Grid operators send people round high-voltage substations to read gauges, look for hot joints, listen to transformers and check the yard at night. We make inspection equipment and sell to these operators from a catalogue. They ask for a wheeled patrol robot that does the round alone in rain, frost and sun, follows tags set in the path, and returns to charge. Staff walk the same paths, so a touch at its front or rear must stop it before the contact turns hard.

It has to use the operators' charging sheds, which it enters tail first. On the left, looking into the shed, stand two flat plates side by side, 44 mm between centres and 217 mm above the path.

We have sheet-metal, machine, paint, electronics and assembly shops. Regular suppliers cast, forge, extrude, mould plastics and rubber, cut gears, wind springs, print and plate.

| Need | Target or limit |
|---|---|
| Volume | 200 a year |
| Works cost | €15,000 each; €20,000 for all tooling |
| Width, length, height | 700, 1,050, 1,250 mm |
| Mass | 95 kg |
| Turning round | within a 1.6 m path |
| Speed | 1 m/s |
| Ramp, dry concrete | climb 15°, and hold there without power |
| Trench covers | 25 mm step; 75 mm ground clearance |
| Patrol | 5 h at a mean 200 W |
| Weather | −20 to 40 °C, IP54 |
| View | all round; 25° down to 80° up |
| Play in the view | 0.2° |
| Charging supply | 43.8 V, 10 A, for a 36 V battery |
| Dock plates from the robot's centre line | 280 to 320 mm |

**Design reasoning**

**What the yard asks**

1. **Loads.** I size at 95 kg. A 15° ramp asks 95 × 9.81 × sin 15° = 241 N, or 17.5 N m at each of two 290 mm wheels. A sideways skid is harder on an axle: half the weight, 466 N, with 0.7 × 466 = 326 N across the tyre.

**Turning in a narrow path**

2. **Two driven wheels in front, two castors under the tail.** Four driven wheels on a 500 mm wheelbase would scrub in every turn. That takes about 0.7 × 932 × 0.25 / 0.538 / 2 × 0.145 = 22 N m a wheel, and two more gear motors. A driven axle in the middle turns tighter but needs castors at both ends, and the leading ones would unload the driven wheels at a step. With the axle in front, the tail bumper's corner sweeps √(184² + 701²) = 725 mm, a circle of 1.45 m.

3. **150 mm castors.** At a 25 mm step a wheel of radius 75 needs a push of √(75² − 50²) / 50 = 1.1 times its load. A 100 mm castor would need 1.7 times.

4. **Wheel drive.** A 400 W servo motor gives 1.27 N m. Through a 40:1 right-angle gearbox at 0.87 efficiency that is 44 N m rated, 66 N m at peak. With all the weight on the driven wheels they slip at 0.7 × 932 × 0.145 / 2 = 47 N m, so grip is the limit. At 3,000 rpm the robot does 1.14 m/s. The right angle lets the motor lie fore and aft between the wheels.

5. **Wheel bearings.** Two 6204 bearings stand 30 mm apart, the outer one 36 mm inside the wheel's middle. The skid puts (466 × 36 + 326 × 145) / 30 = 2.1 kN on the inner and 2.6 kN on the outer, against a static rating of about 6.5 kN. The 42CrMo4 axle takes the bending, so the gearbox shaft gives torque only.

**A frame that finds its own shape**

6. **Aluminium sheet.** The 4 mm tub weighs about 4.5 kg. In steel of that thickness it would weigh 13 kg and use up nearly all the mass in hand. Tub, 5 mm sill plate, three bulkheads, four struts, 10 mm beam, two bumper carriers and a skid bar are welded into one frame. Tongues, ears and lugs with laser-cut edges locate the main plates, and a 1.2 mm gap round the tub takes up the scatter of its bends. The beam is thick enough to be tapped for the head's M8 screws.

7. **The shell is folded.** Injection-moulded flanks 850 mm long would need tools that alone pass the €20,000. Each flank is one 2 mm blank, bent, with its open corners welded. Four screws hold it, and it lifts off with the wheel in place. Sponge seals close the seams, the shell drains at its foot outside the tub's rim, and the tub has two valves.

**Looking anywhere, and staying there**

8. **A housing pair on each side of the pan head.** The zoom camera and lamp balance the thermal imager and microphone. Hung on one side, their 8 kg or so would put about 12 N m on the pan bearings for good. A sun shield stands 8 mm above each pair.

9. **Room to turn.** The shields' outer corners lie 156 mm from the tilt axis, so at the worst tilt they sweep √(244² + 156²) = 290 mm about the pan axis. The radio column's face stands 398 mm behind that axis. Fixed whips on the column reach 1,113 mm; a lifting mast would add a drive and seals for a view that nobody asks for.

10. **Worm drives.** Each axis has a NEMA 17 stepper, a 2:1 belt and a 60:1 worm, 120:1 in all. A planetary gearbox would need a brake to hold the view; the worm's 3.6° lead angle should hold by friction. At an assumed efficiency of 0.38, pan gets 0.14 × 120 × 0.38 = 6.4 N m at 60°/s and tilt 0.21 × 120 × 0.38 = 9.6 N m at 30°/s. Housings 20 mm out of balance ask 8 × 9.81 × 0.02 = 1.6 N m. A picked shim sets the mesh.

**Reaching the dock**

11. **A sliding arm behind the left wheel, as seen from the front.** Fixed contacts on the flank, 230 mm from the centre line, would fall 50 to 90 mm short. The arm has 100 mm of stroke on a rail and lead screw, and the tyre never passes the plates. Two sprung contacts need 2 × 14 = 28 N when 3 mm in; the screw gives 100 N. A sleeve carries the contact block's section back along the arm, so the foam seal behind the flank's window is filled at every position.

**Stopping in the bumper's depth**

12. **Creep near obstacles.** A scanner and sonars bring the speed down within 1 m, and the robot never reverses faster. The model still allows 0.2 m/s; this must become 0.1 m/s, so the last metre into the dock will take 10 s. The spring brakes close 60 ms after a touch and give 0.64 × 40 = 25.6 N m a wheel, 353 N in all. Down a 15° ramp, only 353 − 241 = 112 N of that are left to stop 95 kg. From 0.2 m/s the stop would take 12 + 17 = 29 mm there, and the strip has 18 mm of overtravel. The model also cuts the motors' torque at the touch, so on the ramp the robot gathers another 9.81 × sin 15° × 0.06 = 0.15 m/s before the brakes close. The cut must come 80 ms after the touch instead. Even if the motors push on until then, the stop from 0.1 m/s takes 8 + 4 = 12 mm on the ramp and 8 + 1 = 9 mm on the level, if the tyres grip. Turns must be held to 7.5°/s, 0.095 m/s at the tail, where the model has 15°/s.

13. **Battery.** 36 V × 50 Ah = 1,800 Wh. Five hours at 200 W take 1,000 Wh, or 1,300 Wh with the 60 W heating mat always on. Cork under the mat keeps its heat from the tub.

14. **Leads.** Those to the tail pass under the beam. Power and data reach the head through a slip ring, then drop into the half-open tilt shaft, where they only twist.

**Making 200 a year**

- Sheet parts: laser-cut and folded, nearly all from 5052. This needs no dies, but flanges must clear the brake's tools.
- Pedestal and housing tubes: sawn 6063 extrusions. Three dies put screw bosses into the sections.
- Head covers: sand-cast A356 from one shape with 1.5° of draft; only the machining differs.
- Axles, hubs, neck and tilt shaft: turned, with bearing seats reached from the ends.
- Head frame and worm brackets: milled 6061, for bores that must line up.
- Bumpers: soft polyurethane, moulded with a closed skin.
- Scanner hood, sonar seats and arm sleeve: sintered PA12, without moulds.
- Bought: motors, gearboxes, worm pairs, bearings, seals, tyres, castors, battery, sensors, computer and radio.

**Assembly and service**

1. Weld and coat the frame; fit the bumpers, hub units, drivers and gear motors.
2. Fit castors and charging arm. Slide in the battery and the loaded electronics tray from the side.
3. Fit scanner, deck, column and pedestal, then build up the head.
4. Screw the housings to the tilt flanges through holes that are plugged afterwards.
5. Fit end panels, wheels and flanks.

For a battery change, the flanks and both battery clamps come off; the pack lifts over the tub's rim and slides out.

**Check against the brief**

- Volume: the processes suit 200 a year, about four a week; the shops' hours are still to be worked out.
- Works cost and tooling: not costed. Folded sheet, shared extrusions and one casting shape serve them, but both sums must be done before release.
- Size: met, 600 × 922 × 1,113 mm.
- Mass: estimated at 86 kg; to be weighed.
- Turning: met, 1.45 m.
- Speed: met, 1.14 m/s.
- Ramp: torque is met, 44 against 17.5 N m, and so is the brakes' hold, 25.6 N m. Grip is to be tested; I expect about 20° on dry concrete and 15° in the wet.
- Step: to be tested; I expect about 26 mm at a crawl on dry concrete. In the wet, at a friction of 0.5, it would be missed, with 145 × (1 − cos 26.6°) = 15 mm; grippier tyres or a run-up must be worked out.
- Clearance: met under the body, 84 mm at the drain valves, but missed at the castors' forks, which reach down to 60 mm beside their wheels. Will the operators accept that? If not, the tail needs larger castors on higher mounts, and more length for them to swing between tub and bumper; whether the robot then still turns within 1.6 m is to be checked.
- Patrol: met on capacity, 1,800 against 1,000 Wh; frost is to be tested.
- Weather: to be tested. The mat should hold the cells some 30 K above the air.
- View: tilt is met, 30° down to 90° up. All round is missed: pan is endless, but the radio column hides a sector of some 25° behind from each camera until the robot itself turns. Is a turn on the spot enough for the operators? If not, the radio and its whips must move out of the cameras' view, and their reach be tested there.
- Play: 0.06° at the worm, up to 0.09° with the nearest shim; keys and bearings are to be tested.
- Charging supply: met by the 50 A contactor and 15 A fuse; the contacts' heating at 10 A is to be tested.
- Dock plates: met. They take 50 to 90 mm of stroke, plus 3 mm of press.
- Path tags: the reader hangs 101 mm above the path, within its 150 mm range; reading so near the metal tub is to be tested.
- Touch stop: missed, as the front scanner isn't safety-rated and a touch on a tyre isn't sensed. At the model's 0.2 m/s, the bumpers' stop down a 15° ramp needs at least 29 mm, and they have 18. With the creep at 0.1 m/s and the later torque cut it would take 12 mm there and 9 mm on the level if the tyres grip. Both are to be tested in reverse, where the tyres may skid. If the sensors miss someone and the robot is faster, the contact turns hard. So the front scanner must be one that is safety-rated in rain and frost and forces the creep in time across the robot's full width; it will be larger and dearer, and the nose must make room for it.

Weak spots: the tyres stand outside the bumpers' ends, so a touch there isn't sensed. Each tyre needs switched guards of its own, before and behind it, as a tail bumper of that width would strike the dock plates. Still to be worked out are brackets that reach round the front bumper's ends, and room for each guard to give way before it meets the tyre. The worm shims must be changed as the teeth wear.

The model that follows doesn't yet have the new scanner, the tyre guards, the slower creep and turns or the later torque cut, and can't be released before they are in; column and castors wait for the operators' answers.

design.py (build123d, millimetres) builds the pieces and their assembly, and ends with product, the parts list, where each made piece names the folder of its shop programs. Its other words: bodies: what moves as one, the first standing still; joins: how the copies of a body hold; joints: a tree, each at 0 in the pose drawn; stops: copies that meet at the end of a range; couples: gears, screws, belts and cables; rolls: how it runs on the floor; springs: their two ends; cables: drawn only; order: each copy with the way it comes from, and how far; show: about six seconds of the product at work; along: threaded on before the wire is fixed; bends: pressed aside as the other moves; yearly: how many are made in a year; spec: the ratings, loads, sizes and flows of such a product; drives: what moves each axis; tools: tool points with their payload; unit: two parts of one bought reducer or screw. Part 1 of 5:

FILE: design.py
"""Substation patrol robot: two driven wheels and two castors, a pan-tilt sensor head, a radio column and a charging arm."""

import functools
import math

from build123d import *


# ---------------------------------------------------------------- standard sizes
PITCH = {2: 0.4, 3: 0.5, 4: 0.7, 5: 0.8, 6: 1, 8: 1.25, 12: 1.75, 16: 1, 22: 1.5}
CLEAR = {2: 2.4, 3: 3.4, 4: 4.5, 5: 5.5, 6: 6.6, 8: 9}
CAP_HEAD = {2: (3.8, 1.5), 3: (5.5, 2.5), 4: (7, 3), 5: (8.5, 4), 6: (10, 5), 8: (13, 6)}  # ISO 4762: head, key
BUTTON_HEAD = {3: (5.7, 2), 4: (7.6, 2.5), 5: (9.5, 3), 6: (10.5, 4)}  # ISO 7380: head, key
NUT = {4: (7, 3.2), 6: (10, 7), 8: (13, 9.2), 12: (18, 14.4)}  # across flats, height
CLINCH = {4: (5.4, 7.9, 2), 5: (6.4, 8.7, 2), 6: (8.7, 11, 4)}  # shank, body, height
SIDES = (-1, 1)  # left and right, seen from the front
LEAD_IN = 0.5
SEAM = 0.3  # root gap between the edges of a folded corner
TIGHT = 0.01  # the step by which bearing seats are tight
PLAY = 0.04  # sliding fit, off the shaft
DOWEL, DOWEL_SEAT = 4, 7  # ISO 2338, in reamed holes
DOWEL_SLOT, DOWEL_CLEAR = 6, 4.3  # for the second dowel of a pair

# ---------------------------------------------------------------- shell
SKIN = 2
SILL_Z, SILL_T, SILL_X, SILL_LEDGE = 186, 5, 231, 2
NOSE_Y, NOSE_LEAN = -192, 27
MIDDLE_Y = 240  # the tail repeats the nose about this line
DECK_Z, SPINE_X, SKIRT, DECK_SKIRT = 410, 84, 17, 14.5
DECK_LIP, CHIN, PANEL_GAP, PANEL_SEAM = 14, 50, 0.5, 2
FLANK_X, FLANK_Z, FLANK_SET_BACK = 230, 392, 7
SHOULDER_X, SHOULDER_Z = 186, 370
CORNER_X = 170
FLANK_FOOT, FLANK_TUCK_X, FLANK_TUCK_Y, FLANK_SLIDE = 25, 79, -64, 6.5  # a flank slides out this far and lifts off behind its wheel
DECK_SEAL, FLANK_SEAL, SEAM_SEAL, FOAM_SQUEEZE = 5, 6, 2.7, 0.3  # sponge tapes
CORNER_SEAL_T, CORNER_BITE, TUCK_BITE = 4, 1, 1.5  # how far the skirts and the tuck bed in a corner seal
FLANK_SCREW_X, FLANK_SCREW_YS = 215, (-45, 145, 335, 525)
PANEL_SCREW_X, CHIN_SCREW, PANEL_SCREW_RISES = 72, 29, (86, 208)  # measured up the slope
DECK_SCREW_X, DECK_SCREW_YS = 70, (130, 208, 386, 520)
SONAR_X, SONAR_RISE, SONAR_SEAT, EYE_RISE, PANEL_HOLE = 47, 71, (28, 8.5), 115, 22.3
HOOD_X, HOOD_WALL, HOOD_TOP, HOOD_BROW, HOOD_FRONT, HOOD_KNEE, HOOD_LIP = 33, 2.5, 398, -134, -163, 367, 360
BEZEL_X, BEZEL_T, BEZEL_RISES = 43, 10, (131, 236)
WINDOW_X, WINDOW_RISES = 28, (141, 218)
SCANNER_Y, SCANNER_Z, SCANNER_D, SCANNER_H, SCANNER_OPTICS = -123, 320, 50, 56, 32
SCANNER_BACK, NICHE_ZS, NICHE_FALL, NICHE_ROOF, NICHE_TAB = -72, (311, 388), 2.5, 384, 35
NICHE_GAP, NICHE_SEAL_T, NICHE_SEAL_RISES = 4, 6, ((134, 229), (145, 220))
BUMPER_Y, BUMPER_Z, BUMPER_H, BUMPER_T, BUMPER_FACE = -187, 158, 45, 34, 31
CARRIER_T, STRIP_H, STRIP_T, STRIP_ROOM, BUMPER_END_WALL = 4, 24, 27, 1, 6
SKID_D, SKID_WALL, SKID_Y, SKID_Z, SKID_CORNER, SKID_END, SKID_R = 12, 3, -165, 114, 150, -55, 36
COLUMN_Y, COLUMN_DEPTH, COLUMN_TOP, COLUMN_CAP = 430, 48, 850, 3
COLUMN_LIP, COLUMN_FOOT, COLUMN_LINTEL, COLUMN_EAVES, HATCH_SCREW_ZS = 22, 12, 14, 10, (445, 630, 815)
HATCH_SEAL_T, HATCH_SPACER = 3, (4.3, 9, 2)  # the spacers set the foam's squeeze
ANTENNA_Z, ANTENNA_OUT, ANTENNA_D, ANTENNA_L, ANTENNA_LEAN = 834, 18, 12, 290, 16

# ---------------------------------------------------------------- welded frame
TUB_T, TUB_R, TUB_X, TUB_FRONT, TUB_REAR, TUB_Z, TUB_TOP = 4, 5, 200, -100, 425, 90, 200
BULKHEAD_T, BULKHEAD_YS, BULKHEAD_FOOT, BULKHEAD_BAR, BULKHEAD_PAD = 4, (-60, 222, 414), 150, 36, 60
BEAM_T, BEAM_X, BEAM_FRONT, BEAM_WINDOW = 10, 79, -76, 90
STRUT = 16
WELD_GAP, TAB_PLAY, TAB_LEAD_IN = 1.2, 0.25, 1  # a side: the gap takes up the scatter of the tub's bends, and only laser-cut edges locate
TUB_EAR_ZS, BULKHEAD_LUG, BEAM_SOCKET = (170, 178, 189, 197), (9, 7), 10.3
BULKHEAD_X = TUB_X - TUB_T - WELD_GAP
CABLE_HOLE, BUSH_HOLE, DUCT, DRAIN_YS = 30, 8, (84, 12), (-60, 205)
BULKHEAD_LUG_X = (DUCT[0] / 2 + BULKHEAD_PAD) / 2
FLOOR = TUB_Z + TUB_T
BEAM_Z = DECK_Z - SKIN - BEAM_T

# ---------------------------------------------------------------- wheels and their drives; stations run out from the centre line
TYRE_D, TYRE_W, WHEEL_X, BEAD_D, RIM_W = 290, 62, 269, 178, 44
RIM_D, RIM_WALL, RIM_WEB, RIM_BORE, SPOKES, SPOKE_W = 202, 4, 6, 36, 6, 24
RIM_BOLT_R, WHEEL_BOLT_R, RIM_WINDOW_RS, VALVE_D, VALVE_TIP = 72, 40, (52, 79), 9, (66, 26)
AXLE_Z = TYRE_D / 2
HOUSING_IN, HOUSING_OUT, HOUSING_FLANGE_D, HOUSING_D, HOUSING_BOLT_R = 156, 252, 88, 58, 37
AXLE_BEARING, AXLE_BEARING_AT = (20, 47, 14), (196, 226)  # 6204
AXLE_SEAL, AXLE_SEAL_AT, AXLE_CLIP = (30, 47, 7), 244, (47, 49.5, 1.75)
AXLE_IN, AXLE_END, COLLAR_D, AXLE_SOCKET, AXLE_THREAD, AXLE_KEY_AT = 160, 299, 28, 28, 12, 257
HUB_FLANGE_D, HUB_FLANGE_T, HUB_END, AXLE_WASHER = 100, 9, 276, (13, 30, 6)
KEY, KEY_SUNK, KEYWAY = 6, 3.5, 2.8  # DIN 6885
GEARBOX, GEARBOX_PILOT, GEARBOX_BOLT_R, GEARBOX_SHAFT, GEARBOX_RATIO = 60, 50, 35, 14, 40  # 60 mm servo flange
PILOT_ROOM, SHOULDER_ROOM = 0.5, 1  # the gearbox is centred by its shaft alone and seats on its flange alone
MOTOR_X, MOTOR_FACE, MOTOR_L, BRAKE_L, ENCODER_L = 76, 58, 88, 36, 26
DRIVER_Y, DRIVER, DRIVER_PLUGS = 130, (136, 74, 34), (80, 107, 133, 182)
CASTOR_X, CASTOR_Y, CASTOR_D, CASTOR_W, CASTOR_TRAIL = 128, 556, 150, 40, 48
CASTOR_PLATE, CASTOR_HOLES, CASTOR_T, CASTOR_RACE = (100, 85), (80, 60), 4, 68

# ---------------------------------------------------------------- supply and electronics
BATTERY, BATTERY_Y, HANDLE, HANDLE_BAR = (320, 176, 180), 318, (46, 110), 16
INSULATION_T, HEATER_T, HEATER_LEAD, PAD_T = 10, 1.5, (-28, -96, 6), 3
CLAMP_T, CLAMP_TOP_X, CLAMP_FOOT_X, CLAMP_LIP = 2, 120, 190, 22
TRAY_X, TRAY_YS, TRAY_T, POST_L, BUFFER = 150, (-54, 214), 3, 70, 20
TRAY_Z = FLOOR + POST_L + BUFFER + TRAY_T
TRAY_MOUNTS = [(s * 134, y) for y in (-42, 200) for s in SIDES]
COMPUTER, NETWORK_SWITCH, CONVERTER, BUSBAR = (190, 120, 58), (46, 96, 28), (50, 52, 26), (50, 52, 24)
CONTACTOR, FUSE_HOLDER, FUSE_STUDS, INERTIAL = (44, 54, 52), (36, 52, 24), (9, 15), (40, 40, 20)
COMPUTER_AT, NETWORK_AT, CONVERTER_AT, BUSBAR_AT, CONTACTOR_AT, FUSE_AT = (-25, 148), (104, 138), (52, -20), (56, 38), (112, 44), (97, -18)
COMPUTER_PLUGS, NETWORK_PLUGS, BUSBAR_STUDS = range(-75, 76, 30), range(-36, 37, 18), [(x, y) for x in (-12, 12) for y in (-14, 0, 14)]
TAP_FUSE, TAP_TERMINAL, TAP_FUSES_AT, DOCK_FUSE_AT = (14, 44, 22), 15, ((125, -9), (141, -9)), (158, 470)
UNIT_INSET = 7  # from the edges of a bought unit to its tapped feet
POWER_BOARD, POWER_BOARD_AT, BOARD_T, BOARD_INSET, STANDOFF = (130, 104), (-52, 6), 1.6, 5, 10
POWER_PLUGS = {  # the place of each plug on the board, and its turn
    "arm out": (-49, 44, 0), "rear bumper": (-38.5, 44, 0), "left tail sonar": (-27, 44, 0), "stop": (-11, 44, 0), "arm in": (4, 44, 0), "arm motor": (16.5, 44, 0), "charge": (31, 44, 0), "computer": (47, 44, 0),
    "left sonar": (-46, -44, 0), "guide": (-31, -44, 0), "front bumper": (-18, -44, 0), "scanner": (-7, -44, 0), "right sonar": (5, -44, 0), "contactor": (21, -44, 0), "precharge": (42, -44, 0),
    "left driver": (-57, 26, 90), "left brake": (-57, 7, 90), "release": (-57, -8.5, 90), "heater": (-57, -24, 90), "right tail sonar": (-57, -35, 90),
    "supply": (57, -36, 90), "right brake": (57, -26.5, 90), "right driver": (57, -8.5, 90), "head": (57, 14, 90), "network": (57, 28.5, 90), "radio": (57, 38, 90)}
RADIO, RADIO_Z = (110, 170, 32), 700
GUIDE, GUIDE_Z = (170, 30, 22), 116

# ---------------------------------------------------------------- charging arm
RAIL_Y, RAIL_W, RAIL_H, RAIL_SEAT, RAIL_PITCH, STROKE = 465, 12, 8, 3.5, 25, 100  # miniature rail, size 12
CARRIAGE, CARRIAGE_X, CARRIAGE_TOP, CARRIAGE_HOLES = (45, 27, 10), 5, 13, 20
LIMIT_REACH = 14  # the carriage's steel body reaches a switch 2 before its stop
ARM_T, ARM_W, ARM_SIDE, ARM_END_W, ARM_HEEL, ARM_TOE, ARM_TOP = 3, 40, 16, 24, 32, -203, 238
LEAD_Z, LEAD_MOTOR_X, LEAD_L, LEAD, BRACKET_T = 224, 45, 150, 2, 3
CONTACT_BLOCK, CONTACT_Z, CONTACT_Y, CHARGE_CONTACTOR_AT = (64, 40, 20), 217, 22, (125, 470)
CONTACT_HEAD, CONTACT_STEM, CONTACT_THREAD, CONTACT_WASHER, CONTACT_TRAVEL = (14, 7), 5, (4, 10), (4.3, 8, 1.5), 5
CONTACT_SPRING, SPRING_WIRE, SPRING_COILS, SPRING_FREE = (10, 12), 0.9, 3.5, 15.5  # 8 N at rest, 14 N when pushed in by 3
ARM_PLAY, ARM_SEAL_T, ARM_SEAL_W, ARM_SEAL_GRIP, BLOCK_LEAD_IN = 2, 6, 6, 1.2, 1
BLOCK_R, SLEEVE_L, SLEEVE_END, SLEEVE_WALL, SLEEVE_PORT = 4, 100, 2, 1.7, 13

# ---------------------------------------------------------------- pedestal, neck and head
PAN_Y, TILT_Z, TILT_RANGE = 32, 640, (-30, 90)
FOOT, FOOT_T, FOOT_HOLES = (124, 152), 8, (100, 132)
PEDESTAL, PEDESTAL_R, PEDESTAL_WALL, PEDESTAL_TOP, PAN_BASE_T, PEDESTAL_PORTS = 112, 10, 4, 507, 10, 90
PEDESTAL_DOWEL_X = 48
NECK_D, NECK_GAP, NECK_TOP = 108, 1.5, 575
NECK_SPIGOT, NECK_HOLES = 54, (74, 44)
PAN_BEARING, PAN_BEARING_AT, PAN_SEAL, PAN_SEAL_AT, PAN_CLIP = (40, 62, 12), (530, 559), (45, 62, 8), 517.5, (62, 65, 2)  # 6908
SPINDLE_FLANGE, SPINDLE_FLANGE_T, SPINDLE_PILOT, SPINDLE_BORE, SPINDLE_BOLT_R, SPINDLE_THREAD = 74, 8, 48, 14, 30, 22
SLIP_RING, SLIP_FLANGE, SLIP_BOLT_R = (22, 40), (44, 2.5), 17.5
HEAD_X, HEAD_Y, HEAD_TOP, LID_T = 66, 34, 704, 12
HEAD_WALL, HEAD_CORNER, LID_HOLES = 16, 6.5, (116, 40)
COVER_ZS, COVER_DEPTH, COVER_CROWN, COVER_RS, COVER_EDGE, COVER_DRAFT = (576, 698), 39, 5, (18, 26), 4, 1.5
COVER_WALL, COVER_BOSS, COVER_SCREW_X, COVER_SCREW_ZS, COVER_SEAT = 4, 13, 59, (600, 674), 10
GASKET_T, GASKET = 1.5, 1.2  # free and squeezed
SHAFT_D, SHAFT_BORE, SHAFT_END, SHAFT_MIDDLE, SHAFT_WINDOW_XS = 25, 12, 93.5, 29, (-24, 16)
LOCK_NUT, TILT_SHIM = (SPINDLE_THREAD, 32, 6), (25.1, 29, 0.5)  # the shim is picked to leave 0.02 of end play with both nuts tight
TILT_STOP_R, TILT_OVERRUN = 27.5, 3
TILT_BEARING, TILT_BEARING_AT, TILT_SEAL = (25, 37, 7), 52, (35, 47, 7)  # 6805
FLANGE_D, FLANGE_T, FLANGE_PILOT, FLANGE_HOLES, FLANGE_KEY_AT = 62, 10, 34, (38, 24), 73
HEAD_BOARD, HEAD_BOARD_Y, HEAD_BOARD_HOLES, BOARD_SPACER = (88, 66), -20, ((-39, -26), (39, -26), (-39, 8), (39, 8)), 5
HEAD_PLUGS = {
    "supply": (-33, -11, 90), "network": (-26, 2.5, 0), "pan motor": (39, 21, 90), "tilt motor": (-26, -28, 0), "pan encoder": (-40, -5, 90), "tilt encoder": (-40, -17, 90),
    "left housing": (-26, -14, 90), "right housing": (18, -14, 90)}
HEAD_FLOOR, HEAD_CHEEK, LID_Z = NECK_TOP + HEAD_WALL, HEAD_X - HEAD_WALL, HEAD_TOP - LID_T

# ---------------------------------------------------------------- worm drive of pan and tilt
# x runs along the worm, y out from the wheel's axis, z up from the wall that carries the drive
MODULE, WHEEL_TEETH, WHEEL_W, WHEEL_HUB_D, WHEEL_HUB_L, PRESSURE_ANGLE = 1, 60, 10, 33, 10, 20
WORM_D, WORM_L, WORM_HUB_D, WORM_COLLAR, WORM_END, WORM_Z, WORM_PIN = 16, 22, 13, 11, 47, 13, (2.5, 12)
HELIX = math.degrees(math.asin(MODULE / WORM_D))
WORM_LEAD = math.pi * MODULE / math.cos(math.radians(HELIX))
WHEEL_R = WHEEL_TEETH * WORM_LEAD / math.tau
WORM_Y = WHEEL_R + WORM_D / 2
BACKLASH, MESH_SHIM = 0.03, 0.5  # the shim under the bracket is picked for this backlash, 0.06 degrees, and again as the teeth wear
WORM_BEARING, END_SHIM = (8, 19, 6), (16, 18.8, 0.3)  # 698; the shim is picked to leave no end play
LUG_IN, LUG_OUT, LUG_YS, LUG_TOP, LUG_BASE, LUG_BACK = 19.5, 27, (25.5, 52), 27, 3, 48
TAB_X, TAB_T, TAB_DROP, TAB_HOLES = 20, 8, 8.5, 28
STEPPER, STEPPER_L, STEPPER_HOLES, STEPPER_PILOT, STEPPER_SHAFT = 42.3, 40, 31, 22, 5  # NEMA 17
STEPPER_PLUG = (-STEPPER / 2 - 5, 0, 5.5 - STEPPER_L)
MOTOR_PLATE_T, BELT_TAKE_UP = 3, 2
BELT_PITCH, BELT_W, BELT_TEETH, PULLEY_TEETH, BELT_SPAN, PULLEY_X = 2, 6, 62, (32, 16), 37.65, 31  # GT2
RING_D, RING_W, READER_HOLES = 45, 7, 20

# ---------------------------------------------------------------- sensor housings, about the middle of the tilt axis
OCTAGON_X, OCTAGON, OCTAGON_BEVEL, OCTAGON_L = 125, (84, 96), 22, 252
SQUARE, SQUARE_Z, SQUARE_L, SQUARE_R = 66, 2, 236, 3
TUBE_WALL, TUBE_SIDE, TUBE_RIB, PORT_D = 3, 8, 6, 9
OCTAGON_PORTS, SQUARE_PORTS, CAP_T, BACK_T = (70, 44), (54, 54), 10, 3
LENS_D, IMAGER_D, GLASS_SEAT, GLASS_T, MICROPHONE_D = 44, 48, 3, 3, 32
SPOT_D, SPOT_X, SPOT_Z = 12, 15, 34
WIPER_AT, WIPER_L, WIPER_PARK, WIPER_SWEEP, WIPER_MOTOR, WIPER_GLAND = (19, -31), 17, 176, 96, (16, 36), (5.5, 1.9)
BLADE_RS, BLADE_H, BLADE_SADDLE, BLADE_PRESS, LEAF, LEAF_FREE = (13, 59), 2.5, 4, 0.1, (5, 0.3), 4  # the leaf is bent 4 degrees further than it sits: 1.1 N
SHIELD_T, SHIELD_L, SHIELD_GAP, SHIELD_XS, SHIELD_DROP, SHIELD_SCREW_Y, SHIELD_CORNER = 1.5, 300, 8, (77, 244), (-16, -22), 95, 6
SLED, SLED_SCREW_Y = (25, 160, 12), 72
CAMERA, CAMERA_Y, CAMERA_FEET, VIDEO_SERVER, VIDEO_Y = (50, 60, 60), -55, 24, (44, 56, 40), 56
SERVER_FACE = VIDEO_Y + VIDEO_SERVER[1] / 2 + 6
OCTAGON_IN = OCTAGON_X - OCTAGON[0] / 2
SQUARE_X = OCTAGON_X + (OCTAGON[0] + SQUARE) / 2

X, Y, Z = Vector(1, 0, 0), Vector(0, 1, 0), Vector(0, 0, 1)
UP, DOWN = (Align.CENTER, Align.CENTER, Align.MIN), (Align.CENTER, Align.CENTER, Align.MAX)
SLOPE = math.tan(math.radians(NOSE_LEAN))
NOSE_L = (DECK_Z - SILL_Z) / math.cos(math.radians(NOSE_LEAN))


# ================================================================ places
def facing(at, way, across=None):
    """A place at a point, with its z along a way."""
    way = Vector(way)
    return Plane(at, across or (Y if abs(way.X) > 0.9 else X), way).location


def grid(wide, long, z=0, way=Z, at=(0, 0)):
    """Four places at the corners of a rectangle."""
    return [facing((at[0] + i * wide / 2, at[1] + j * long / 2, z), way) for j in SIDES for i in SIDES]


def circle(r, angles, z=0, way=Z):
    return [facing((r * math.cos(math.radians(a)), r * math.sin(math.radians(a)), z), way) for a in angles]


def deeper(places, by):
    return [place * Pos(0, 0, -by) for place in places]


def behind(places, by):
    """The same places on the far face of a wall, looking the other way."""
    return [place * Rot(180, 0, 0) for place in deeper(places, by)]


def within(frames, places):
    return [frame * place for frame in frames for place in places]


def feet(size, at, z):
    return grid(size[0] - 2 * UNIT_INSET, size[1] - 2 * UNIT_INSET, z, -Z, at)


TURNED_ROUND = Pos(0, 2 * MIDDLE_Y, 0) * Rot(0, 0, 180)
ENDS = [Pos(), TURNED_ROUND]
NOSE = Pos(0, NOSE_Y, SILL_Z) * Rot(90 - NOSE_LEAN, 0, 0)
TAIL = TURNED_ROUND * NOSE
DRIVES = [facing((0, 0, AXLE_Z), s * X, Y) for s in SIDES]
MOTOR_SEAT = facing((MOTOR_FACE, 0, MOTOR_X), -X, Y)
MOTORS = within(DRIVES, [MOTOR_SEAT])
RIMS = within(DRIVES, [Pos(0, 0, WHEEL_X), facing((0, 0, WHEEL_X), -Z)])
CASTORS = [Pos(s * CASTOR_X, CASTOR_Y, SILL_Z - SILL_T) for s in SIDES]
HEAD = Pos(0, PAN_Y, 0)
PAN = HEAD * Rot(0, 0, 180)
TILT = HEAD * Pos(0, 0, TILT_Z)
TILT_ENDS = [TILT * facing((0, 0, 0), s * X, Z) for s in SIDES]
WORM_DRIVES = [HEAD * facing((0, 0, HEAD_FLOOR), Z, -X), TILT * facing((HEAD_CHEEK, 0, 0), -X, Z)]
READERS = [HEAD * facing((0, 0, HEAD_FLOOR), Z, X), TILT * facing((-HEAD_CHEEK, 0, 0), X, -Z)]
WORM_AXIS = facing((0, WORM_Y, WORM_Z), X, -Y)
STEPPER_AXIS = facing((LUG_OUT, WORM_Y, WORM_Z + BELT_SPAN), X, -Z)
COVERS = [HEAD * facing((0, s * (HEAD_Y + GASKET), 0), s * Y, -s * X) for s in SIDES]
PODS = [TILT * Rot(0, 0, 180), TILT]
OCTAGONS = within(PODS, [Pos(OCTAGON_X, 0, 0)])
SQUARES = within(PODS, [Pos(SQUARE_X, 0, SQUARE_Z)])
OCTAGON_FRONTS, OCTAGON_BACKS = [[TILT * facing((s * OCTAGON_X, e * (OCTAGON_L / 2 + GASKET), 0), e * Y, -e * X) for s in SIDES] for e in SIDES]
SQUARE_FRONTS, SQUARE_BACKS = [[TILT * facing((s * SQUARE_X, e * (SQUARE_L / 2 + GASKET), SQUARE_Z), e * Y, -e * X) for s in SIDES] for e in SIDES]
SLEDS = [TILT * Pos(s * OCTAGON_X, 0, TUBE_RIB - OCTAGON[1] / 2) for s in SIDES]
WIPER = OCTAGON_FRONTS[0] * Pos(*WIPER_AT, 0)
LEAD_MOTOR = facing((LEAD_MOTOR_X, RAIL_Y, LEAD_Z), -X, -Z)
CONTACT_FACE = facing((ARM_TOE - SLEEVE_END, RAIL_Y, CONTACT_Z), -X, -Y)
CONTACT_BORES = [Pos(s * CONTACT_Y, 0, CONTACT_BLOCK[2]) for s in SIDES]
CONTACTS = within([CONTACT_FACE], behind(CONTACT_BORES, -CONTACT_TRAVEL))
BATTERY_ENDS = [Pos(0, BATTERY_Y) * Rot(0, 0, turn) for turn in (180, 0)]
DRAINS = [facing((0, y, TUB_Z), -Z) for y in DRAIN_YS]
COLUMN_BACK = COLUMN_Y + COLUMN_DEPTH
COLUMN_MIDDLE = COLUMN_Y + COLUMN_DEPTH / 2
HATCH = facing((0, COLUMN_BACK + HATCH_SPACER[2], 0), Y, -X)
ANTENNAS = [Pos(s * SPINE_X, COLUMN_MIDDLE, ANTENNA_Z) * Rot(ANTENNA_LEAN, 0, 0) * facing((0, 0, 0), s * X, Z) for s in SIDES]
POWER_BOARD_PLACE = Pos(*POWER_BOARD_AT, TRAY_Z - TRAY_T + STANDOFF)
HEAD_BOARD_PLACE = HEAD * facing((0, HEAD_BOARD_Y, LID_Z - BOARD_SPACER), -Z)

# Screws: each place is where the head bears, with z pointing out of the work.
# Those that have no lock nut are set with a medium thread locker, which also seals the holes that pass through a wall.
FLANK_SCREWS = [facing((s * FLANK_SCREW_X, y, SILL_Z - SILL_T), -Z) for s in SIDES for y in FLANK_SCREW_YS]
DECK_SCREWS = [Pos(s * DECK_SCREW_X, y, DECK_Z) for s in SIDES for y in DECK_SCREW_YS]
CHIN_SCREWS = [Pos(s * PANEL_SCREW_X, CHIN_SCREW) for s in SIDES]
PANEL_SCREWS = [Pos(s * PANEL_SCREW_X, rise) for s in SIDES for rise in PANEL_SCREW_RISES]
SONAR_HOLES, EYE = [Pos(s * SONAR_X, SONAR_RISE) for s in SIDES], Pos(0, EYE_RISE)
SONAR_SEATS = within([NOSE, TAIL], within(SONAR_HOLES, [Rot(NOSE_LEAN, 0, 0)]))  # the sonars look level
SONAR_BACK_SEATS = behind(SONAR_SEATS, SKIN / math.cos(math.radians(NOSE_LEAN)))
SONARS = deeper(SONAR_SEATS, -SONAR_SEAT[1])
STOP_BUTTON, MAIN_SWITCH, CHARGE_SOCKET, RELEASE_SWITCH = Pos(0, 190), Pos(0, 110), Pos(-40, 150), Pos(40, 150)
HOOD_SCREWS = grid(WINDOW_X + BEZEL_X + 1, 74, -SKIN, -Z, (0, sum(BEZEL_RISES) / 2))
SCANNER_SCREWS = [facing((s * 15, SCANNER_BACK + BRACKET_T, SCANNER_Z + 44), Y) for s in SIDES]
SCANNER_HANGER_SCREWS = [facing((s * 15, SCANNER_BACK + 28, BEAM_Z - BRACKET_T), -Z) for s in SIDES]
FOOT_SCREWS = grid(*FOOT_HOLES, DECK_Z + FOOT_T)
PEDESTAL_SCREWS = grid(PEDESTAL_PORTS, PEDESTAL_PORTS, DECK_Z, -Z)
PAN_BASE_SCREWS = grid(PEDESTAL_PORTS, PEDESTAL_PORTS, PEDESTAL_TOP)
COLUMN_SCREWS = grid(90, 18, DECK_Z + COLUMN_FOOT, Z, (0, COLUMN_MIDDLE))
HATCH_SCREWS = [Pos(s * (SPINE_X - 14), z, SKIN) for s in SIDES for z in HATCH_SCREW_ZS]
RADIO_SCREWS = grid(RADIO[0] - 2 * UNIT_INSET, RADIO[1] - 2 * UNIT_INSET, SKIN, Z, (0, RADIO_Z))
HOUSING_SCREWS = circle(HOUSING_BOLT_R, (15, 165, 195, 345), TUB_X)
GEARBOX_SCREWS = circle(GEARBOX_BOLT_R, range(45, 360, 90), TUB_X)
MOTOR_SCREWS = circle(GEARBOX_BOLT_R, range(45, 360, 90), -8, -Z)
COUPLING_SCREW = facing((11.5, 4, 10.5), Y)
DRIVER_SCREWS = grid(DRIVER[0] - 20, DRIVER[1] - 22, TUB_X, Z, (DRIVER_Y, 0))
RIM_BOLTS = circle(RIM_BOLT_R, range(30, 360, 360 // SPOKES), RIM_WEB)
WHEEL_BOLTS = circle(WHEEL_BOLT_R, range(45, 360, 90), RIM_WEB)
CASTOR_BOLTS = grid(*CASTOR_HOLES, -CASTOR_T, -Z)
CLAMP_HOLES = [Pos(CLAMP_FOOT_X - 12, s * 60, FLOOR + CLAMP_T) for s in SIDES]
CLAMP_SCREWS = within(BATTERY_ENDS, CLAMP_HOLES)
POST_SCREWS = [facing((x, y, TUB_Z), -Z) for x, y in TRAY_MOUNTS]
TRAY_SCREWS = [Pos(x, y, TRAY_Z) for x, y in TRAY_MOUNTS]
INERTIAL_SCREWS = feet(INERTIAL, (0, 0), TUB_Z)
GUIDE_SCREWS = [facing((s * 70, TUB_FRONT + TUB_T, GUIDE_Z + 5), Y) for s in SIDES]
UNIT_SCREWS = feet(COMPUTER, COMPUTER_AT, TRAY_Z - TRAY_T) + [
    place for size, at in [(NETWORK_SWITCH, NETWORK_AT), (CONVERTER, CONVERTER_AT), (BUSBAR, BUSBAR_AT), (CONTACTOR, CONTACTOR_AT), (FUSE_HOLDER, FUSE_AT),
                           *[(TAP_FUSE, at) for at in TAP_FUSES_AT]]
    for place in feet(size, at, TRAY_Z - TRAY_T)[::3]]
POWER_BOARD_SCREWS = grid(POWER_BOARD[0] - 2 * BOARD_INSET, POWER_BOARD[1] - 2 * BOARD_INSET, BOARD_T)
HEAD_BOARD_SCREWS = [Pos(x, HEAD_BOARD_Y - y, BOARD_T) for x, y in HEAD_BOARD_HOLES]
RAIL_L = STROKE + CARRIAGE[0]
RAIL_X = CARRIAGE_X - STROKE / 2
RAIL_SCREWS = [Pos(RAIL_X + (k - 2.5) * RAIL_PITCH, RAIL_Y, SILL_Z + RAIL_SEAT) for k in range(6)]
STOP_SCREWS = [Pos(RAIL_X + s * (RAIL_L + CAP_HEAD[5][0]) / 2, RAIL_Y + 11, SILL_Z) for s in SIDES]
LIMIT_SWITCHES = [Pos(CARRIAGE_X - x, RAIL_Y - 21, SILL_Z) for x in (-LIMIT_REACH, STROKE + LIMIT_REACH)]
LIMIT_SCREWS = within(LIMIT_SWITCHES, [Pos(s * 8, -1, 8) for s in SIDES])
ARM_SCREWS = grid(CARRIAGE_HOLES, CARRIAGE_HOLES, SILL_Z + CARRIAGE_TOP + ARM_T, Z, (CARRIAGE_X, RAIL_Y))
LEAD_NUT_SCREWS = [facing((ARM_HEEL - ARM_T, RAIL_Y + s * 8, LEAD_Z), -X) for s in SIDES]
LEAD_BRACKET_SCREWS = [Pos(LEAD_MOTOR_X + 17, RAIL_Y + s * 14, SILL_Z + BRACKET_T) for s in SIDES]
STEPPER_SCREWS = grid(STEPPER_HOLES, STEPPER_HOLES, MOTOR_PLATE_T)
CONTACT_BLOCK_SCREWS = [facing((0, y, -SLEEVE_END - ARM_T), -Z) for y in (-3, 10)]
CONTACTOR_SCREWS = feet(CONTACTOR, CHARGE_CONTACTOR_AT, SILL_Z - SILL_T)[::3] + feet(TAP_FUSE, DOCK_FUSE_AT, SILL_Z - SILL_T)[::3]
SPINDLE_SCREWS = circle(SPINDLE_BOLT_R, range(45, 360, 90), PEDESTAL_TOP - PAN_BASE_T, -Z)
SLIP_RING_SCREWS = circle(SLIP_BOLT_R, (90, 210, 330), PEDESTAL_TOP - 3 - SLIP_FLANGE[1], -Z)
NECK_SCREWS = grid(*NECK_HOLES, HEAD_FLOOR)
LID_SCREWS = grid(*LID_HOLES, HEAD_TOP - 4.5)
COVER_SCREWS = [Pos(s * COVER_SCREW_X, z, COVER_SEAT) for s in SIDES for z in COVER_SCREW_ZS]
TAB_SCREWS = [facing((s * TAB_HOLES / 2, HEAD_Y + MESH_SHIM + TAB_T, -TAB_DROP / 2), Y) for s in SIDES]
READER_SCREWS = [facing((s * READER_HOLES / 2, HEAD_Y + 6, -TAB_DROP / 2), Y) for s in SIDES]
MOTOR_PLATE_SCREWS = [facing((LUG_OUT + MOTOR_PLATE_T, WORM_Y + s * 9.5, WORM_Z - s * 8.5), X) for s in SIDES]
FLANGE_SCREWS = grid(*FLANGE_HOLES[::-1], OCTAGON_IN + TUBE_SIDE)
ACCESS_HOLES = grid(*FLANGE_HOLES[::-1], SQUARE_X + SQUARE / 2)  # screws and key pass through both tubes; the plugs lie behind the sun shield
TWIN_WAY = facing((OCTAGON_X + OCTAGON[0] / 2 - TUBE_WALL, 0, 0), -X, Z)
TWIN_SCREWS = within([TWIN_WAY], circle(11.5, (0, 120, 240)))
SLED_SCREWS = [facing((0, s * SLED_SCREW_Y, -TUBE_RIB), -Z) for s in SIDES]
CAMERA_SCREWS = [facing((0, y, 4), -Z) for y in (CAMERA_Y - 4, CAMERA_Y + CAMERA_FEET - 4, VIDEO_Y - CAMERA_FEET + 4, VIDEO_Y + 4)]
SHIELD_SCREWS = [Pos(x, s * SHIELD_SCREW_Y, z + SHIELD_GAP + SHIELD_T) for x, z in ((OCTAGON_X, OCTAGON[1] / 2), (SQUARE_X, SQUARE_Z + SQUARE / 2)) for s in SIDES]
OCTAGON_CAP_SCREWS, SQUARE_CAP_SCREWS = grid(*OCTAGON_PORTS, CAP_T - 3.5), grid(*SQUARE_PORTS, CAP_T - 3.5)
OCTAGON_BACK_SCREWS, SQUARE_BACK_SCREWS = grid(*OCTAGON_PORTS, BACK_T), grid(*SQUARE_PORTS, BACK_T)
FITTING_SCREWS = [facing((s * 15, s * 21.5, -3), -Z) for s in SIDES]  # lamp and microphone, behind their caps
SPOTS = [Pos(s * SPOT_X, SPOT_Z, CAP_T) for s in SIDES]
WIPER_MOTOR_SCREWS = circle(5.5, (35, 215), CAP_T - 2.5)

# Dowels: each place is the mouth of the hole that the pin is pressed into. They keep the pan axis's zero when the head is taken off.
# Of each pair, the left one locates in a reamed hole; the right one only clocks, in a slot that points at the left.
FOOT_DOWELS = [facing((s * PEDESTAL_DOWEL_X, 0, DECK_Z + FOOT_T), -Z) for s in SIDES]
BASE_DOWELS = [Pos(s * PEDESTAL_DOWEL_X, 0, PEDESTAL_TOP - PAN_BASE_T) for s in SIDES]
SPINDLE_DOWEL = Pos(SPINDLE_BOLT_R, 0, PEDESTAL_TOP)
# A pin in each tilt flange meets one in the cheek just past an end of the range: the left pair looking down, the right pair looking up.
PIN_ANGLE = 2 * math.degrees(math.asin(DOWEL / 2 / TILT_STOP_R))
FLANGE_PIN = facing((-TILT_STOP_R, 0, OCTAGON_IN - FLANGE_T), -Z)
CHEEK_PINS = [end * Rot(0, 0, -abs(tilt) - TILT_OVERRUN - PIN_ANGLE) * Pos(-TILT_STOP_R, 0, HEAD_X) for end, tilt in zip(TILT_ENDS, TILT_RANGE)]


# ================================================================ features
def holes(places, d, depth, mode=Mode.SUBTRACT):
    with Locations(*places):
        Cylinder(d / 2, depth, align=DOWN, mode=mode)


def posts(places, d, high):
    with Locations(*places):
        Cylinder(d / 2, high, align=UP)


def tapped(places, d, depth):
    """A blind thread, with its core hole three pitches deeper."""
    holes(places, d, depth)
    holes(places, d - PITCH[d], depth + 3 * PITCH[d])


def reamed(places, depth=DOWEL_SEAT):
    """A blind hole for a dowel."""
    holes(places, DOWEL, depth)
    holes(places, DOWEL - 0.2, depth + 1)


def counterbored(places, d, depth):
    """Clearance for a cap screw whose head lies sunk."""
    holes(places, CLEAR[d], depth)
    holes(deeper(places, -40), math.ceil(2 * CAP_HEAD[d][0] + 1) / 2, 40)


def countersunk(places, d, depth):
    holes(places, CLEAR[d], depth)
    with Locations(*places):
        Cone(d / 2, 1.12 * d, 0.62 * d, align=DOWN, mode=Mode.SUBTRACT)


def block(xs, ys, zs, mode=Mode.ADD):
    with Locations((sum(xs) / 2, sum(ys) / 2, sum(zs) / 2)):
        Box(abs(xs[1] - xs[0]), abs(ys[1] - ys[0]), abs(zs[1] - zs[0]), mode=mode)


def about(half, middle=0):
    return middle - half, middle + half


def prism(points, plane, amount, both=False, mode=Mode.ADD, r=0):
    with BuildSketch(plane) as sketch:
        Polygon(*anticlockwise(points), align=None)
        if r:
            fillet(sketch.vertices(), r)
    extrude(sketch.sketch, amount=amount, both=both, mode=mode)


def anticlockwise(points):
    area = sum(a[0] * b[1] - a[1] * b[0] for a, b in zip(points, points[1:] + points[:1]))
    return points if area > 0 else points[::-1]


def mirrored(half):
    return half + [(-x, y) for x, y in half[::-1]]


def slots(places, long, wide, depth):
    with BuildSketch(*[Plane(place) for place in places]) as sketch:
        SlotOverall(long, wide)
    extrude(sketch.sketch, amount=-depth, mode=Mode.SUBTRACT)


def chamfered(profile):
    """The corners (r, z) of a turned profile; a third number breaks that corner."""
    points = []
    for before, corner, after in zip(profile[-1:] + profile[:-1], profile, profile[1:] + profile[:1]):
        here = Vector(corner[:2])
        ways = [(Vector(p[:2]) - here).normalized() * corner[2] for p in (before, after)] if len(corner) > 2 else [Vector()]
        points += [((here + way).X, (here + way).Y) for way in ways]
    return points


def turned(profile, mode=Mode.ADD):
    with BuildSketch(Plane.XZ) as sketch:
        Polygon(*anticlockwise(chamfered(profile)), align=None)
    revolve(sketch.sketch, Axis.Z, mode=mode)


def sleeve(bore, d, z0, z1, edge=0.3):
    return [(bore / 2, z0, edge), (d / 2, z0, edge), (d / 2, z1, edge), (bore / 2, z1, edge)]


def key_seat(d, z, long):
    slots([facing((d / 2, 0, z), X, Z)], long, KEY, KEY_SUNK)


def keyway(d, zs, wide=KEY, deep=KEYWAY):
    block((0, d / 2 + deep), about(wide / 2), zs, Mode.SUBTRACT)


def folded(facets, bends, t, r):
    """A sheet of thickness t behind flat facets, whose corners run anticlockwise as seen from outside.
    bends names the pairs that hang together; other facets that share an edge meet in a seam."""
    facets = {name: [Vector(p) for p in corners] for name, corners in facets.items()}
    sides = {name: list(zip(c, c[1:] + c[:1])) for name, c in facets.items()}
    normals = {name: sum((a.cross(b) for a, b in s), Vector()).normalized() for name, s in sides.items()}
    lands = {}
    for name, normal in normals.items():
        lines = []
        for a, b in sides[name]:
            along, back = (b - a).normalized(), 0
            other = next((o for o in sides if o != name and any((p - b).length + (q - a).length < 0.01 for p, q in sides[o])), None)
            if other is not None:
                convex, half = normal.cross(normals[other]).dot(along) > 0, math.tan(math.radians(normal.get_angle(normals[other])) / 2)
                back = (r + t * convex) * half if {name, other} in bends else t * half + SEAM
            elif a.Z == b.Z == SILL_Z and normal.Z > 0.1:  # a leaning edge stands clear of the sill plate
                back = t * math.tan(math.asin(normal.Z)) + SEAM
            lines.append((a + normal.cross(along) * back, along, other))
        corners = [p + u * ((q - p).cross(v).dot(normal) / u.cross(v).dot(normal)) for (p, u, _), (q, v, _) in zip(lines[-1:] + lines[:-1], lines)]
        add(Solid.extrude(Face(Wire.make_polygon(corners)), -normal * t))
        lands.update({(name, line[2]): (a, b) for line, a, b in zip(lines, corners, corners[1:] + corners[:1])})
    for name, other in map(sorted, bends):
        (a, b), (c, d), normal = lands[name, other], lands[other, name], normals[name]
        along = (b - a).normalized()
        start, end = a + along * max(0, (d - a).dot(along)), a + along * min((b - a).length, (c - a).dot(along))
        hinge = normal.cross(normals[other]).normalized()
        centre = a + normal * (-r - t if hinge.dot(along) > 0 else r)
        section = Face(Wire.make_polygon([start, end, end - normal * t, start - normal * t]))
        add(Solid.revolve(section, normal.get_angle(normals[other]), Axis(centre, hinge)))


def channel(line, plane, span, t, r):
    """A strip bent along a line in a plane; the sheet lies to the right of the line."""
    corner = lambda p, w: plane.from_local_coords((*p, w))
    facets = {k: [corner(a, span[0]), corner(a, span[1]), corner(b, span[1]), corner(b, span[0])] for k, (a, b) in enumerate(zip(line, line[1:]))}
    folded(facets, [{k, k + 1} for k in range(len(facets) - 1)], t, r)


def rise_y(z, set_back=0):
    """Where the slope of the nose lies at a height."""
    return NOSE_Y + set_back + (z - SILL_Z) * SLOPE


def aft(point):
    return point[0], 2 * MIDDLE_Y - point[1], point[2]


def across(point):
    return -point[0], point[1], point[2]


# ================================================================ frame
def make_tub():
    """Each slot in its rim takes a tongue of the sill plate and, on that, an ear of a bulkhead, both against its front edge; the weld round them closes the rim again."""
    slot, edge = BULKHEAD_T / 2 + TAB_PLAY, TUB_X - TUB_T - SEAM
    flared = mirrored([(slot, SILL_Z - SILL_T), (slot, TUB_TOP - TAB_LEAD_IN), (slot + TAB_LEAD_IN, TUB_TOP)])
    ear = list(zip((edge, TUB_X + WELD_GAP - TAB_PLAY, TUB_X + WELD_GAP - TAB_PLAY, edge), TUB_EAR_ZS))
    low = [(-TUB_X, TUB_FRONT), (TUB_X, TUB_FRONT), (TUB_X, TUB_REAR), (-TUB_X, TUB_REAR)]
    walls = {f"wall {k}": [(*a, TUB_Z), (*b, TUB_Z), (*b, TUB_TOP), (*a, TUB_TOP)] for k, (a, b) in enumerate(zip(low, low[1:] + low[:1]))}
    with BuildPart() as tub:  # the four corners are TIG welded
        folded({"floor": [(*p, TUB_Z) for p in low[::-1]], **walls}, [{"floor", wall} for wall in walls], TUB_T, TUB_R)
        for middle in BULKHEAD_YS:
            prism([(middle + TAB_PLAY + y, z) for y, z in flared], Plane.YZ, TUB_X, True, Mode.SUBTRACT)
        for y in (TUB_FRONT + TUB_T, TUB_REAR):  # ears on the end walls lead the sill plate in and centre it; the side walls are cut back to swing up past them
            for s in SIDES:
                block((s * (TUB_X - TUB_T), s * TUB_X), (y - TUB_T - WELD_GAP, y + WELD_GAP), (TUB_EAR_ZS[0], TUB_TOP), Mode.SUBTRACT)
                prism([(s * x, z) for x, z in ear], Plane.XZ.offset(-y), TUB_T)
        holes(within(DRIVES, [Pos(0, 0, TUB_X)]), HOUSING_D + 0.4, TUB_T)
        holes(within(DRIVES, HOUSING_SCREWS) + POST_SCREWS, CLEAR[6], TUB_T)
        holes(within(DRIVES, GEARBOX_SCREWS), CLEAR[5], TUB_T)
        holes(deeper(CLAMP_SCREWS, CLAMP_T), CLINCH[6][0], TUB_T)
        holes(DRAINS, BUSH_HOLE, TUB_T)
        holes(within(DRIVES, DRIVER_SCREWS) + GUIDE_SCREWS + INERTIAL_SCREWS, CLEAR[4], TUB_T)
        holes([facing((0, TUB_FRONT, GUIDE_Z + 5), -Y)], 12, TUB_T)
    return tub.part


SILL_TAPS = {3: deeper(RAIL_SCREWS, RAIL_SEAT) + deeper(LIMIT_SCREWS, 8), 4: deeper(LEAD_BRACKET_SCREWS, BRACKET_T), 5: STOP_SCREWS}
BUMPER_LEADS = within(ENDS, [Pos(30, BUMPER_Y + 32, SILL_Z)])


def make_sill_plate():
    front = [(CORNER_X + SILL_LEDGE, NOSE_Y - SILL_LEDGE), (SILL_X, NOSE_Y + SILL_X - CORNER_X - 2 * SILL_LEDGE)]
    with BuildPart() as sill:
        prism(mirrored(front + [(x, 2 * MIDDLE_Y - y) for x, y in front[::-1]]), Plane.XY.offset(SILL_Z), -SILL_T, r=4)
        block(about(TUB_X + WELD_GAP), (TUB_FRONT - WELD_GAP, TUB_REAR + WELD_GAP), (0, DECK_Z), Mode.SUBTRACT)
        for y in BULKHEAD_YS:  # tongues rest in the tub's slots, and their tips centre the bulkheads
            for s in SIDES:
                block((s * (BULKHEAD_X + TAB_PLAY), s * (TUB_X + WELD_GAP)), about(BULKHEAD_T / 2, y), (SILL_Z - SILL_T, SILL_Z))
        holes(FLANK_SCREWS, CLEAR[5], SILL_T)
        holes(deeper(within(CASTORS, CASTOR_BOLTS), CASTOR_T), CLEAR[8], SILL_T)
        holes(BUMPER_LEADS, BUSH_HOLE, SILL_T)
        holes(CONTACTOR_SCREWS, CLEAR[4], SILL_T)
        for d, places in SILL_TAPS.items():
            holes(places, d, SILL_T)
    return sill.part


def make_bulkhead():
    """Its ears stand on the sill plate's tongues, so its own cut edges set the beam's height over the sill; its lugs are plug-welded in the beam."""
    wide, top, (lug_w, lug_h) = BULKHEAD_X, FLANK_Z - SKIN, BULKHEAD_LUG
    ear = [(wide, SILL_Z), (TUB_X + 2 * WELD_GAP, SILL_Z), (TUB_X + 2 * WELD_GAP, TUB_TOP), (wide, TUB_TOP)]
    outer, inner = about(lug_w / 2, BULKHEAD_LUG_X)[::-1]
    lug = [(outer, BEAM_Z), (outer, BEAM_Z + lug_h, TAB_LEAD_IN), (inner, BEAM_Z + lug_h, TAB_LEAD_IN), (inner, BEAM_Z)]
    half = chamfered([(0, BULKHEAD_FOOT), (wide, BULKHEAD_FOOT, 3 * TAB_LEAD_IN), *ear, (wide, top - 14), (wide - 15, top), (BULKHEAD_PAD, top), (BULKHEAD_PAD, BEAM_Z), *lug])[1:]
    with BuildPart() as bulkhead:
        prism(mirrored(half), Plane.XY, BULKHEAD_T / 2, both=True)
        prism(mirrored([(wide - BULKHEAD_BAR, 0), (wide - BULKHEAD_BAR, top - BULKHEAD_BAR)]), Plane.XY, BULKHEAD_T, True, Mode.SUBTRACT, r=40)
        block(about(DUCT[0] / 2), (BEAM_Z - DUCT[1], BEAM_Z), about(BULKHEAD_T), Mode.SUBTRACT)  # passes the scanner's hanger, and the harness over the battery
        holes([Pos(s * (wide - BULKHEAD_BAR / 2), z, BULKHEAD_T) for s in SIDES for z in (240, 290, 340)], 12, 2 * BULKHEAD_T)  # for cable ties
    return bulkhead.part


CABLE_WAYS = [Pos(0, PAN_Y, DECK_Z), Pos(0, COLUMN_MIDDLE, DECK_Z)]
BEAM_TAPS = {4: deeper(DECK_SCREWS, SKIN), 5: behind(SCANNER_HANGER_SCREWS, BRACKET_T + BEAM_T), 6: deeper(COLUMN_SCREWS, COLUMN_FOOT + SKIN),
             8: deeper(within([HEAD], FOOT_SCREWS), FOOT_T + SKIN)}
BEAM_DOWELS = within([HEAD], behind(FOOT_DOWELS, -FOOT_T - SKIN))


def make_beam():
    with BuildPart() as beam:
        prism(mirrored([(BEAM_X, BEAM_FRONT), (BEAM_X, 2 * MIDDLE_Y - BEAM_FRONT)]), Plane.XY.offset(BEAM_Z), BEAM_T, r=3)
        for ys in ((124, 204), (240, 396), (490, 530)):
            prism(mirrored([(BEAM_WINDOW / 2, y) for y in ys]), Plane.XY.offset(BEAM_Z), BEAM_T, mode=Mode.SUBTRACT, r=15)
        holes(CABLE_WAYS, CABLE_HOLE, SKIN + BEAM_T)
        holes([Pos(s * BULKHEAD_LUG_X, y, BEAM_Z + BEAM_T) for s in SIDES for y in BULKHEAD_YS], BEAM_SOCKET, BEAM_T)
        holes(BEAM_DOWELS[:1], DOWEL, BEAM_T)
        slots(BEAM_DOWELS[1:], DOWEL_SLOT, DOWEL, BEAM_T)
        for d, places in BEAM_TAPS.items():
            holes(places, d, BEAM_T)
    return beam.part


STRUT_RISES = [(z - SILL_Z + (SKIN + STRUT / 2) * math.sin(math.radians(NOSE_LEAN))) / math.cos(math.radians(NOSE_LEAN)) for z in (SILL_Z, BEAM_Z)]
STRUT_TAPS = [Pos(0, rise, STRUT / 2) for rise in (CHIN_SCREW, *PANEL_SCREW_RISES)]


def make_strut():
    with BuildPart() as strut:
        prism([(rise - z * SLOPE, z) for rise, way in zip(STRUT_RISES, SIDES) for z in (-way * STRUT / 2, way * STRUT / 2)], Plane.YZ, STRUT / 2, both=True)
        tapped(STRUT_TAPS, 4, 10)
    return strut.part

def bumper_line(end, out=0):
    """Across the nose and round both corners to x = end, so far out from the carrier's face."""
    x, y = CORNER_X + out * math.tan(math.pi / 8), BUMPER_Y - out
    return mirrored([(end, y + end - x), (x, y)])


def make_bumper_carrier():
    with BuildPart() as carrier:
        channel(bumper_line(SILL_X), Plane.XY, (BUMPER_Z - BUMPER_H / 2, SILL_Z - SILL_T), CARRIER_T, 4)
        holes([facing((30, BUMPER_Y, BUMPER_Z), -Y)], 8, CARRIER_T)
    return carrier.part


def along_bumper(section, end=SILL_X, mode=Mode.ADD, square=False):
    """A section (out, up) carried along the carrier, square to its face and mitred at the corners. It reaches x = end, where it is cut fore and aft, or square."""
    high = max(out for out, _ in section)
    rails = [[(x, y, BUMPER_Z + up) for x, y in bumper_line(end - square * (high - out) / math.sqrt(2), out)] for out, up in section]
    add(Solid.make_loft([Wire.make_polygon(corners) for corners in zip(*rails)], ruled=True), mode=mode)


def make_bumper():
    with BuildPart() as bumper:
        along_bumper([(0, -BUMPER_H / 2), (BUMPER_T - 6, 1 - BUMPER_H / 2), (BUMPER_T, -BUMPER_FACE / 2), (BUMPER_T, BUMPER_FACE / 2), (BUMPER_T - 6, BUMPER_H / 2 - 1), (0, BUMPER_H / 2)])
        deep = STRIP_T + STRIP_ROOM
        along_bumper([(-1, -STRIP_H / 2 - 4), (deep, -STRIP_H / 2), (deep, STRIP_H / 2), (-1, STRIP_H / 2 + 4)], SILL_X - BUMPER_END_WALL, Mode.SUBTRACT)
    return bumper.part


def make_bumper_switch():
    with BuildPart() as strip:
        along_bumper([(0, 2 - STRIP_H / 2), (STRIP_T, 4 - STRIP_H / 2), (STRIP_T, STRIP_H / 2 - 4), (0, STRIP_H / 2 - 2)], SILL_X - BUMPER_END_WALL - STRIP_ROOM, square=True)
    return strip.part


SKID_X = TUB_X + SKID_D / 2
SKID_LINE = mirrored([(SKID_X, SKID_END), (SKID_X, SKID_Y + SKID_X - SKID_CORNER), (SKID_CORNER, SKID_Y)])


def make_skid_bar():
    with BuildPart() as bar:
        with BuildLine(Plane.XY.offset(SKID_Z)) as path:
            FilletPolyline(*SKID_LINE, radius=SKID_R)
        with BuildSketch(Plane((*SKID_LINE[0], SKID_Z), X, -Y)):
            Circle(SKID_D / 2)
            Circle(SKID_D / 2 - SKID_WALL, mode=Mode.SUBTRACT)
        sweep(path=path.wire())
    return bar.part


# ================================================================ shell
@functools.cache
def flank():
    """The right flank: seven facets and a foot from one blank; its seams are TIG welded and ground flush."""
    inner = SPINE_X + PANEL_GAP
    toe = (CORNER_X, rise_y(SILL_Z, FLANK_SET_BACK), SILL_Z)
    brow = (SHOULDER_X, rise_y(FLANK_Z, FLANK_SET_BACK), FLANK_Z)
    heel = (FLANK_X, toe[1] + FLANK_X - CORNER_X, SILL_Z)
    slant = (Vector(heel) - Vector(toe)).cross(Vector(brow) - Vector(toe))
    knee = (FLANK_X, heel[1] - slant.Z * (SHOULDER_Z - SILL_Z) / slant.Y, SHOULDER_Z)
    lip, root = SPINE_X - TUCK_BITE, brow[1] + 2 * SKIN  # the tuck slides in under the deck, and its narrow ends bed in the corner seals
    tuck = [(x, y, FLANK_Z) for x, y in ((FLANK_TUCK_X, FLANK_TUCK_Y), (lip, FLANK_TUCK_Y), (lip, root), (inner, root), (inner, brow[1]))]
    corner, front = [toe, heel, knee, brow], [(inner, toe[1], SILL_Z), toe, brow, tuck[-1]]
    rear = lambda points: [aft(p) for p in points[::-1]]
    along = lambda points: points + rear(points)
    facets = {"side": along([knee, heel]), "foot": along([heel, (FLANK_X - FLANK_FOOT, heel[1] + 12, SILL_Z)]), "shoulder": along([brow, knee]),
              "top": along(tuck + [brow]), "front corner": corner, "front": front, "rear corner": rear(corner), "rear": rear(front)}
    bends = [{"side", other} for other in ("foot", "shoulder", "front corner", "rear corner")] + [{"shoulder", "top"}, {"front corner", "front"}, {"rear corner", "rear"}]
    with BuildPart() as shell:
        folded(facets, bends, SKIN, SKIN)
        holes(deeper(FLANK_SCREWS, SILL_T), CLINCH[5][0], SKIN)
    return shell.part


def make_right_flank():
    return flank()


def make_left_flank():
    with BuildPart() as shell:
        add(mirror(flank(), Plane.YZ, mode=Mode.PRIVATE))
        prism(round_block(ARM_PLAY), Plane.YZ.offset(-FLANK_X), SKIN, mode=Mode.SUBTRACT, r=4)  # for the charging arm
        block((5 - FLANK_X, 0), about(CONTACT_BLOCK[0] / 2 + 4, RAIL_Y), (SILL_Z, SILL_Z + SKIN), Mode.SUBTRACT)  # the foot lifts past the arm
    return shell.part


def round_block(margin):
    """The corners (y, z) of a rectangle that lies this far outside the contact block."""
    return [(RAIL_Y + y, CONTACT_Z + z) for y, z in mirrored([(CONTACT_BLOCK[0] / 2 + margin, z) for z in about(CONTACT_BLOCK[1] / 2 + margin)])]


def make_arm_seal():
    """Glued round the window; the contact block squeezes the lip that stands free of the flank by over a third."""
    inside = Plane.YZ.offset(SKIN - FLANK_X)
    with BuildPart() as seal:
        prism(round_block(ARM_SEAL_W), inside, ARM_SEAL_T, r=6)
        prism(round_block(-ARM_SEAL_GRIP), inside, ARM_SEAL_T, mode=Mode.SUBTRACT, r=3)
    return seal.part


def make_deck_seal():
    """It lies on a flank's tuck, and the deck's skirt bites into it."""
    with BuildPart() as tape:
        block(about(DECK_SEAL / 2), (FLANK_TUCK_Y, 2 * MIDDLE_Y - FLANK_TUCK_Y), (FLANK_Z, FLANK_Z + DECK_SEAL))
    return tape.part


def make_flank_seal():
    """It stands behind a flank's leaning edge and presses on the skirts of the panels."""
    near, far = [FLANK_SET_BACK + depth / math.cos(math.radians(NOSE_LEAN)) for depth in (SKIN, SKIN + FLANK_SEAL)]
    corners = [(near, SILL_Z), (far, SILL_Z), (far, FLANK_Z - SKIN), (near, FLANK_Z - SKIN)]
    with BuildPart() as tape:
        prism([(rise_y(z, back), z) for back, z in corners], Plane.YZ, FLANK_SEAL / 2, both=True)
    return tape.part


DECK_HEM_Y = rise_y(DECK_Z - DECK_SKIRT) + 12


def make_deck():
    edge = (SPINE_X, rise_y(DECK_Z), DECK_Z)
    lip = tuple((NOSE * Pos(SPINE_X, NOSE_L - DECK_LIP)).position)
    hem = (SPINE_X, DECK_HEM_Y, DECK_Z - DECK_SKIRT)
    skirt, front = [edge, lip, hem, aft(hem), aft(lip), aft(edge)], [across(edge), across(lip), lip, edge]
    facets = {"top": [across(edge), edge, aft(edge), aft(across(edge))], "right": skirt, "left": [across(p) for p in skirt[::-1]],
              "front": front, "rear": [aft(p) for p in front[::-1]]}
    with BuildPart() as deck:  # the four corners are TIG welded tight and ground flush
        folded(facets, [{"top", other} for other in ("right", "left", "front", "rear")], SKIN, SKIN)
        holes(DECK_SCREWS, CLEAR[4], SKIN)
        holes(deeper(within([HEAD], FOOT_SCREWS), FOOT_T), CLEAR[8], SKIN)
        holes(deeper(COLUMN_SCREWS, COLUMN_FOOT) + deeper(BEAM_DOWELS, -SKIN), 7, SKIN)
        holes(CABLE_WAYS, CABLE_HOLE, SKIN)
    return deck.part


def panel(low, high, low_cut=0, high_cut=0):
    """A length of the white strip between two rises, with a skirt folded in on each side; a cut bevels the skirts' ends."""
    skirt = [(SPINE_X, high, 0), (SPINE_X, low, 0), (SPINE_X, low + low_cut, -SKIRT), (SPINE_X, high - high_cut, -SKIRT)]
    facets = {"face": [across(skirt[0]), across(skirt[1]), skirt[1], skirt[0]], "right": skirt, "left": [across(p) for p in skirt[::-1]]}
    folded(facets, [{"face", "right"}, {"face", "left"}], SKIN, SKIN)


PANEL_RISES = CHIN + PANEL_SEAM, NOSE_L - DECK_LIP - PANEL_SEAM


def sponge_angle(line):
    """An angle of sponge on a panel's upper edge: one leg fills the seam along a line, the other sticks behind the panel between the struts."""
    channel(line, Plane.XZ, (-SEAM_SEAL, 0), SKIN, SKIN)
    block(about(PANEL_SCREW_X - STRUT / 2 - 0.5), (-6, PANEL_SEAM), (-SKIN - 1.5, -SKIN))


def make_seam_seal():
    """Its ends press on the corner seals."""
    with BuildPart() as seal:
        sponge_angle([(x, 0) for x in about(SPINE_X - CORNER_SEAL_T + CORNER_BITE)])
    return seal.part
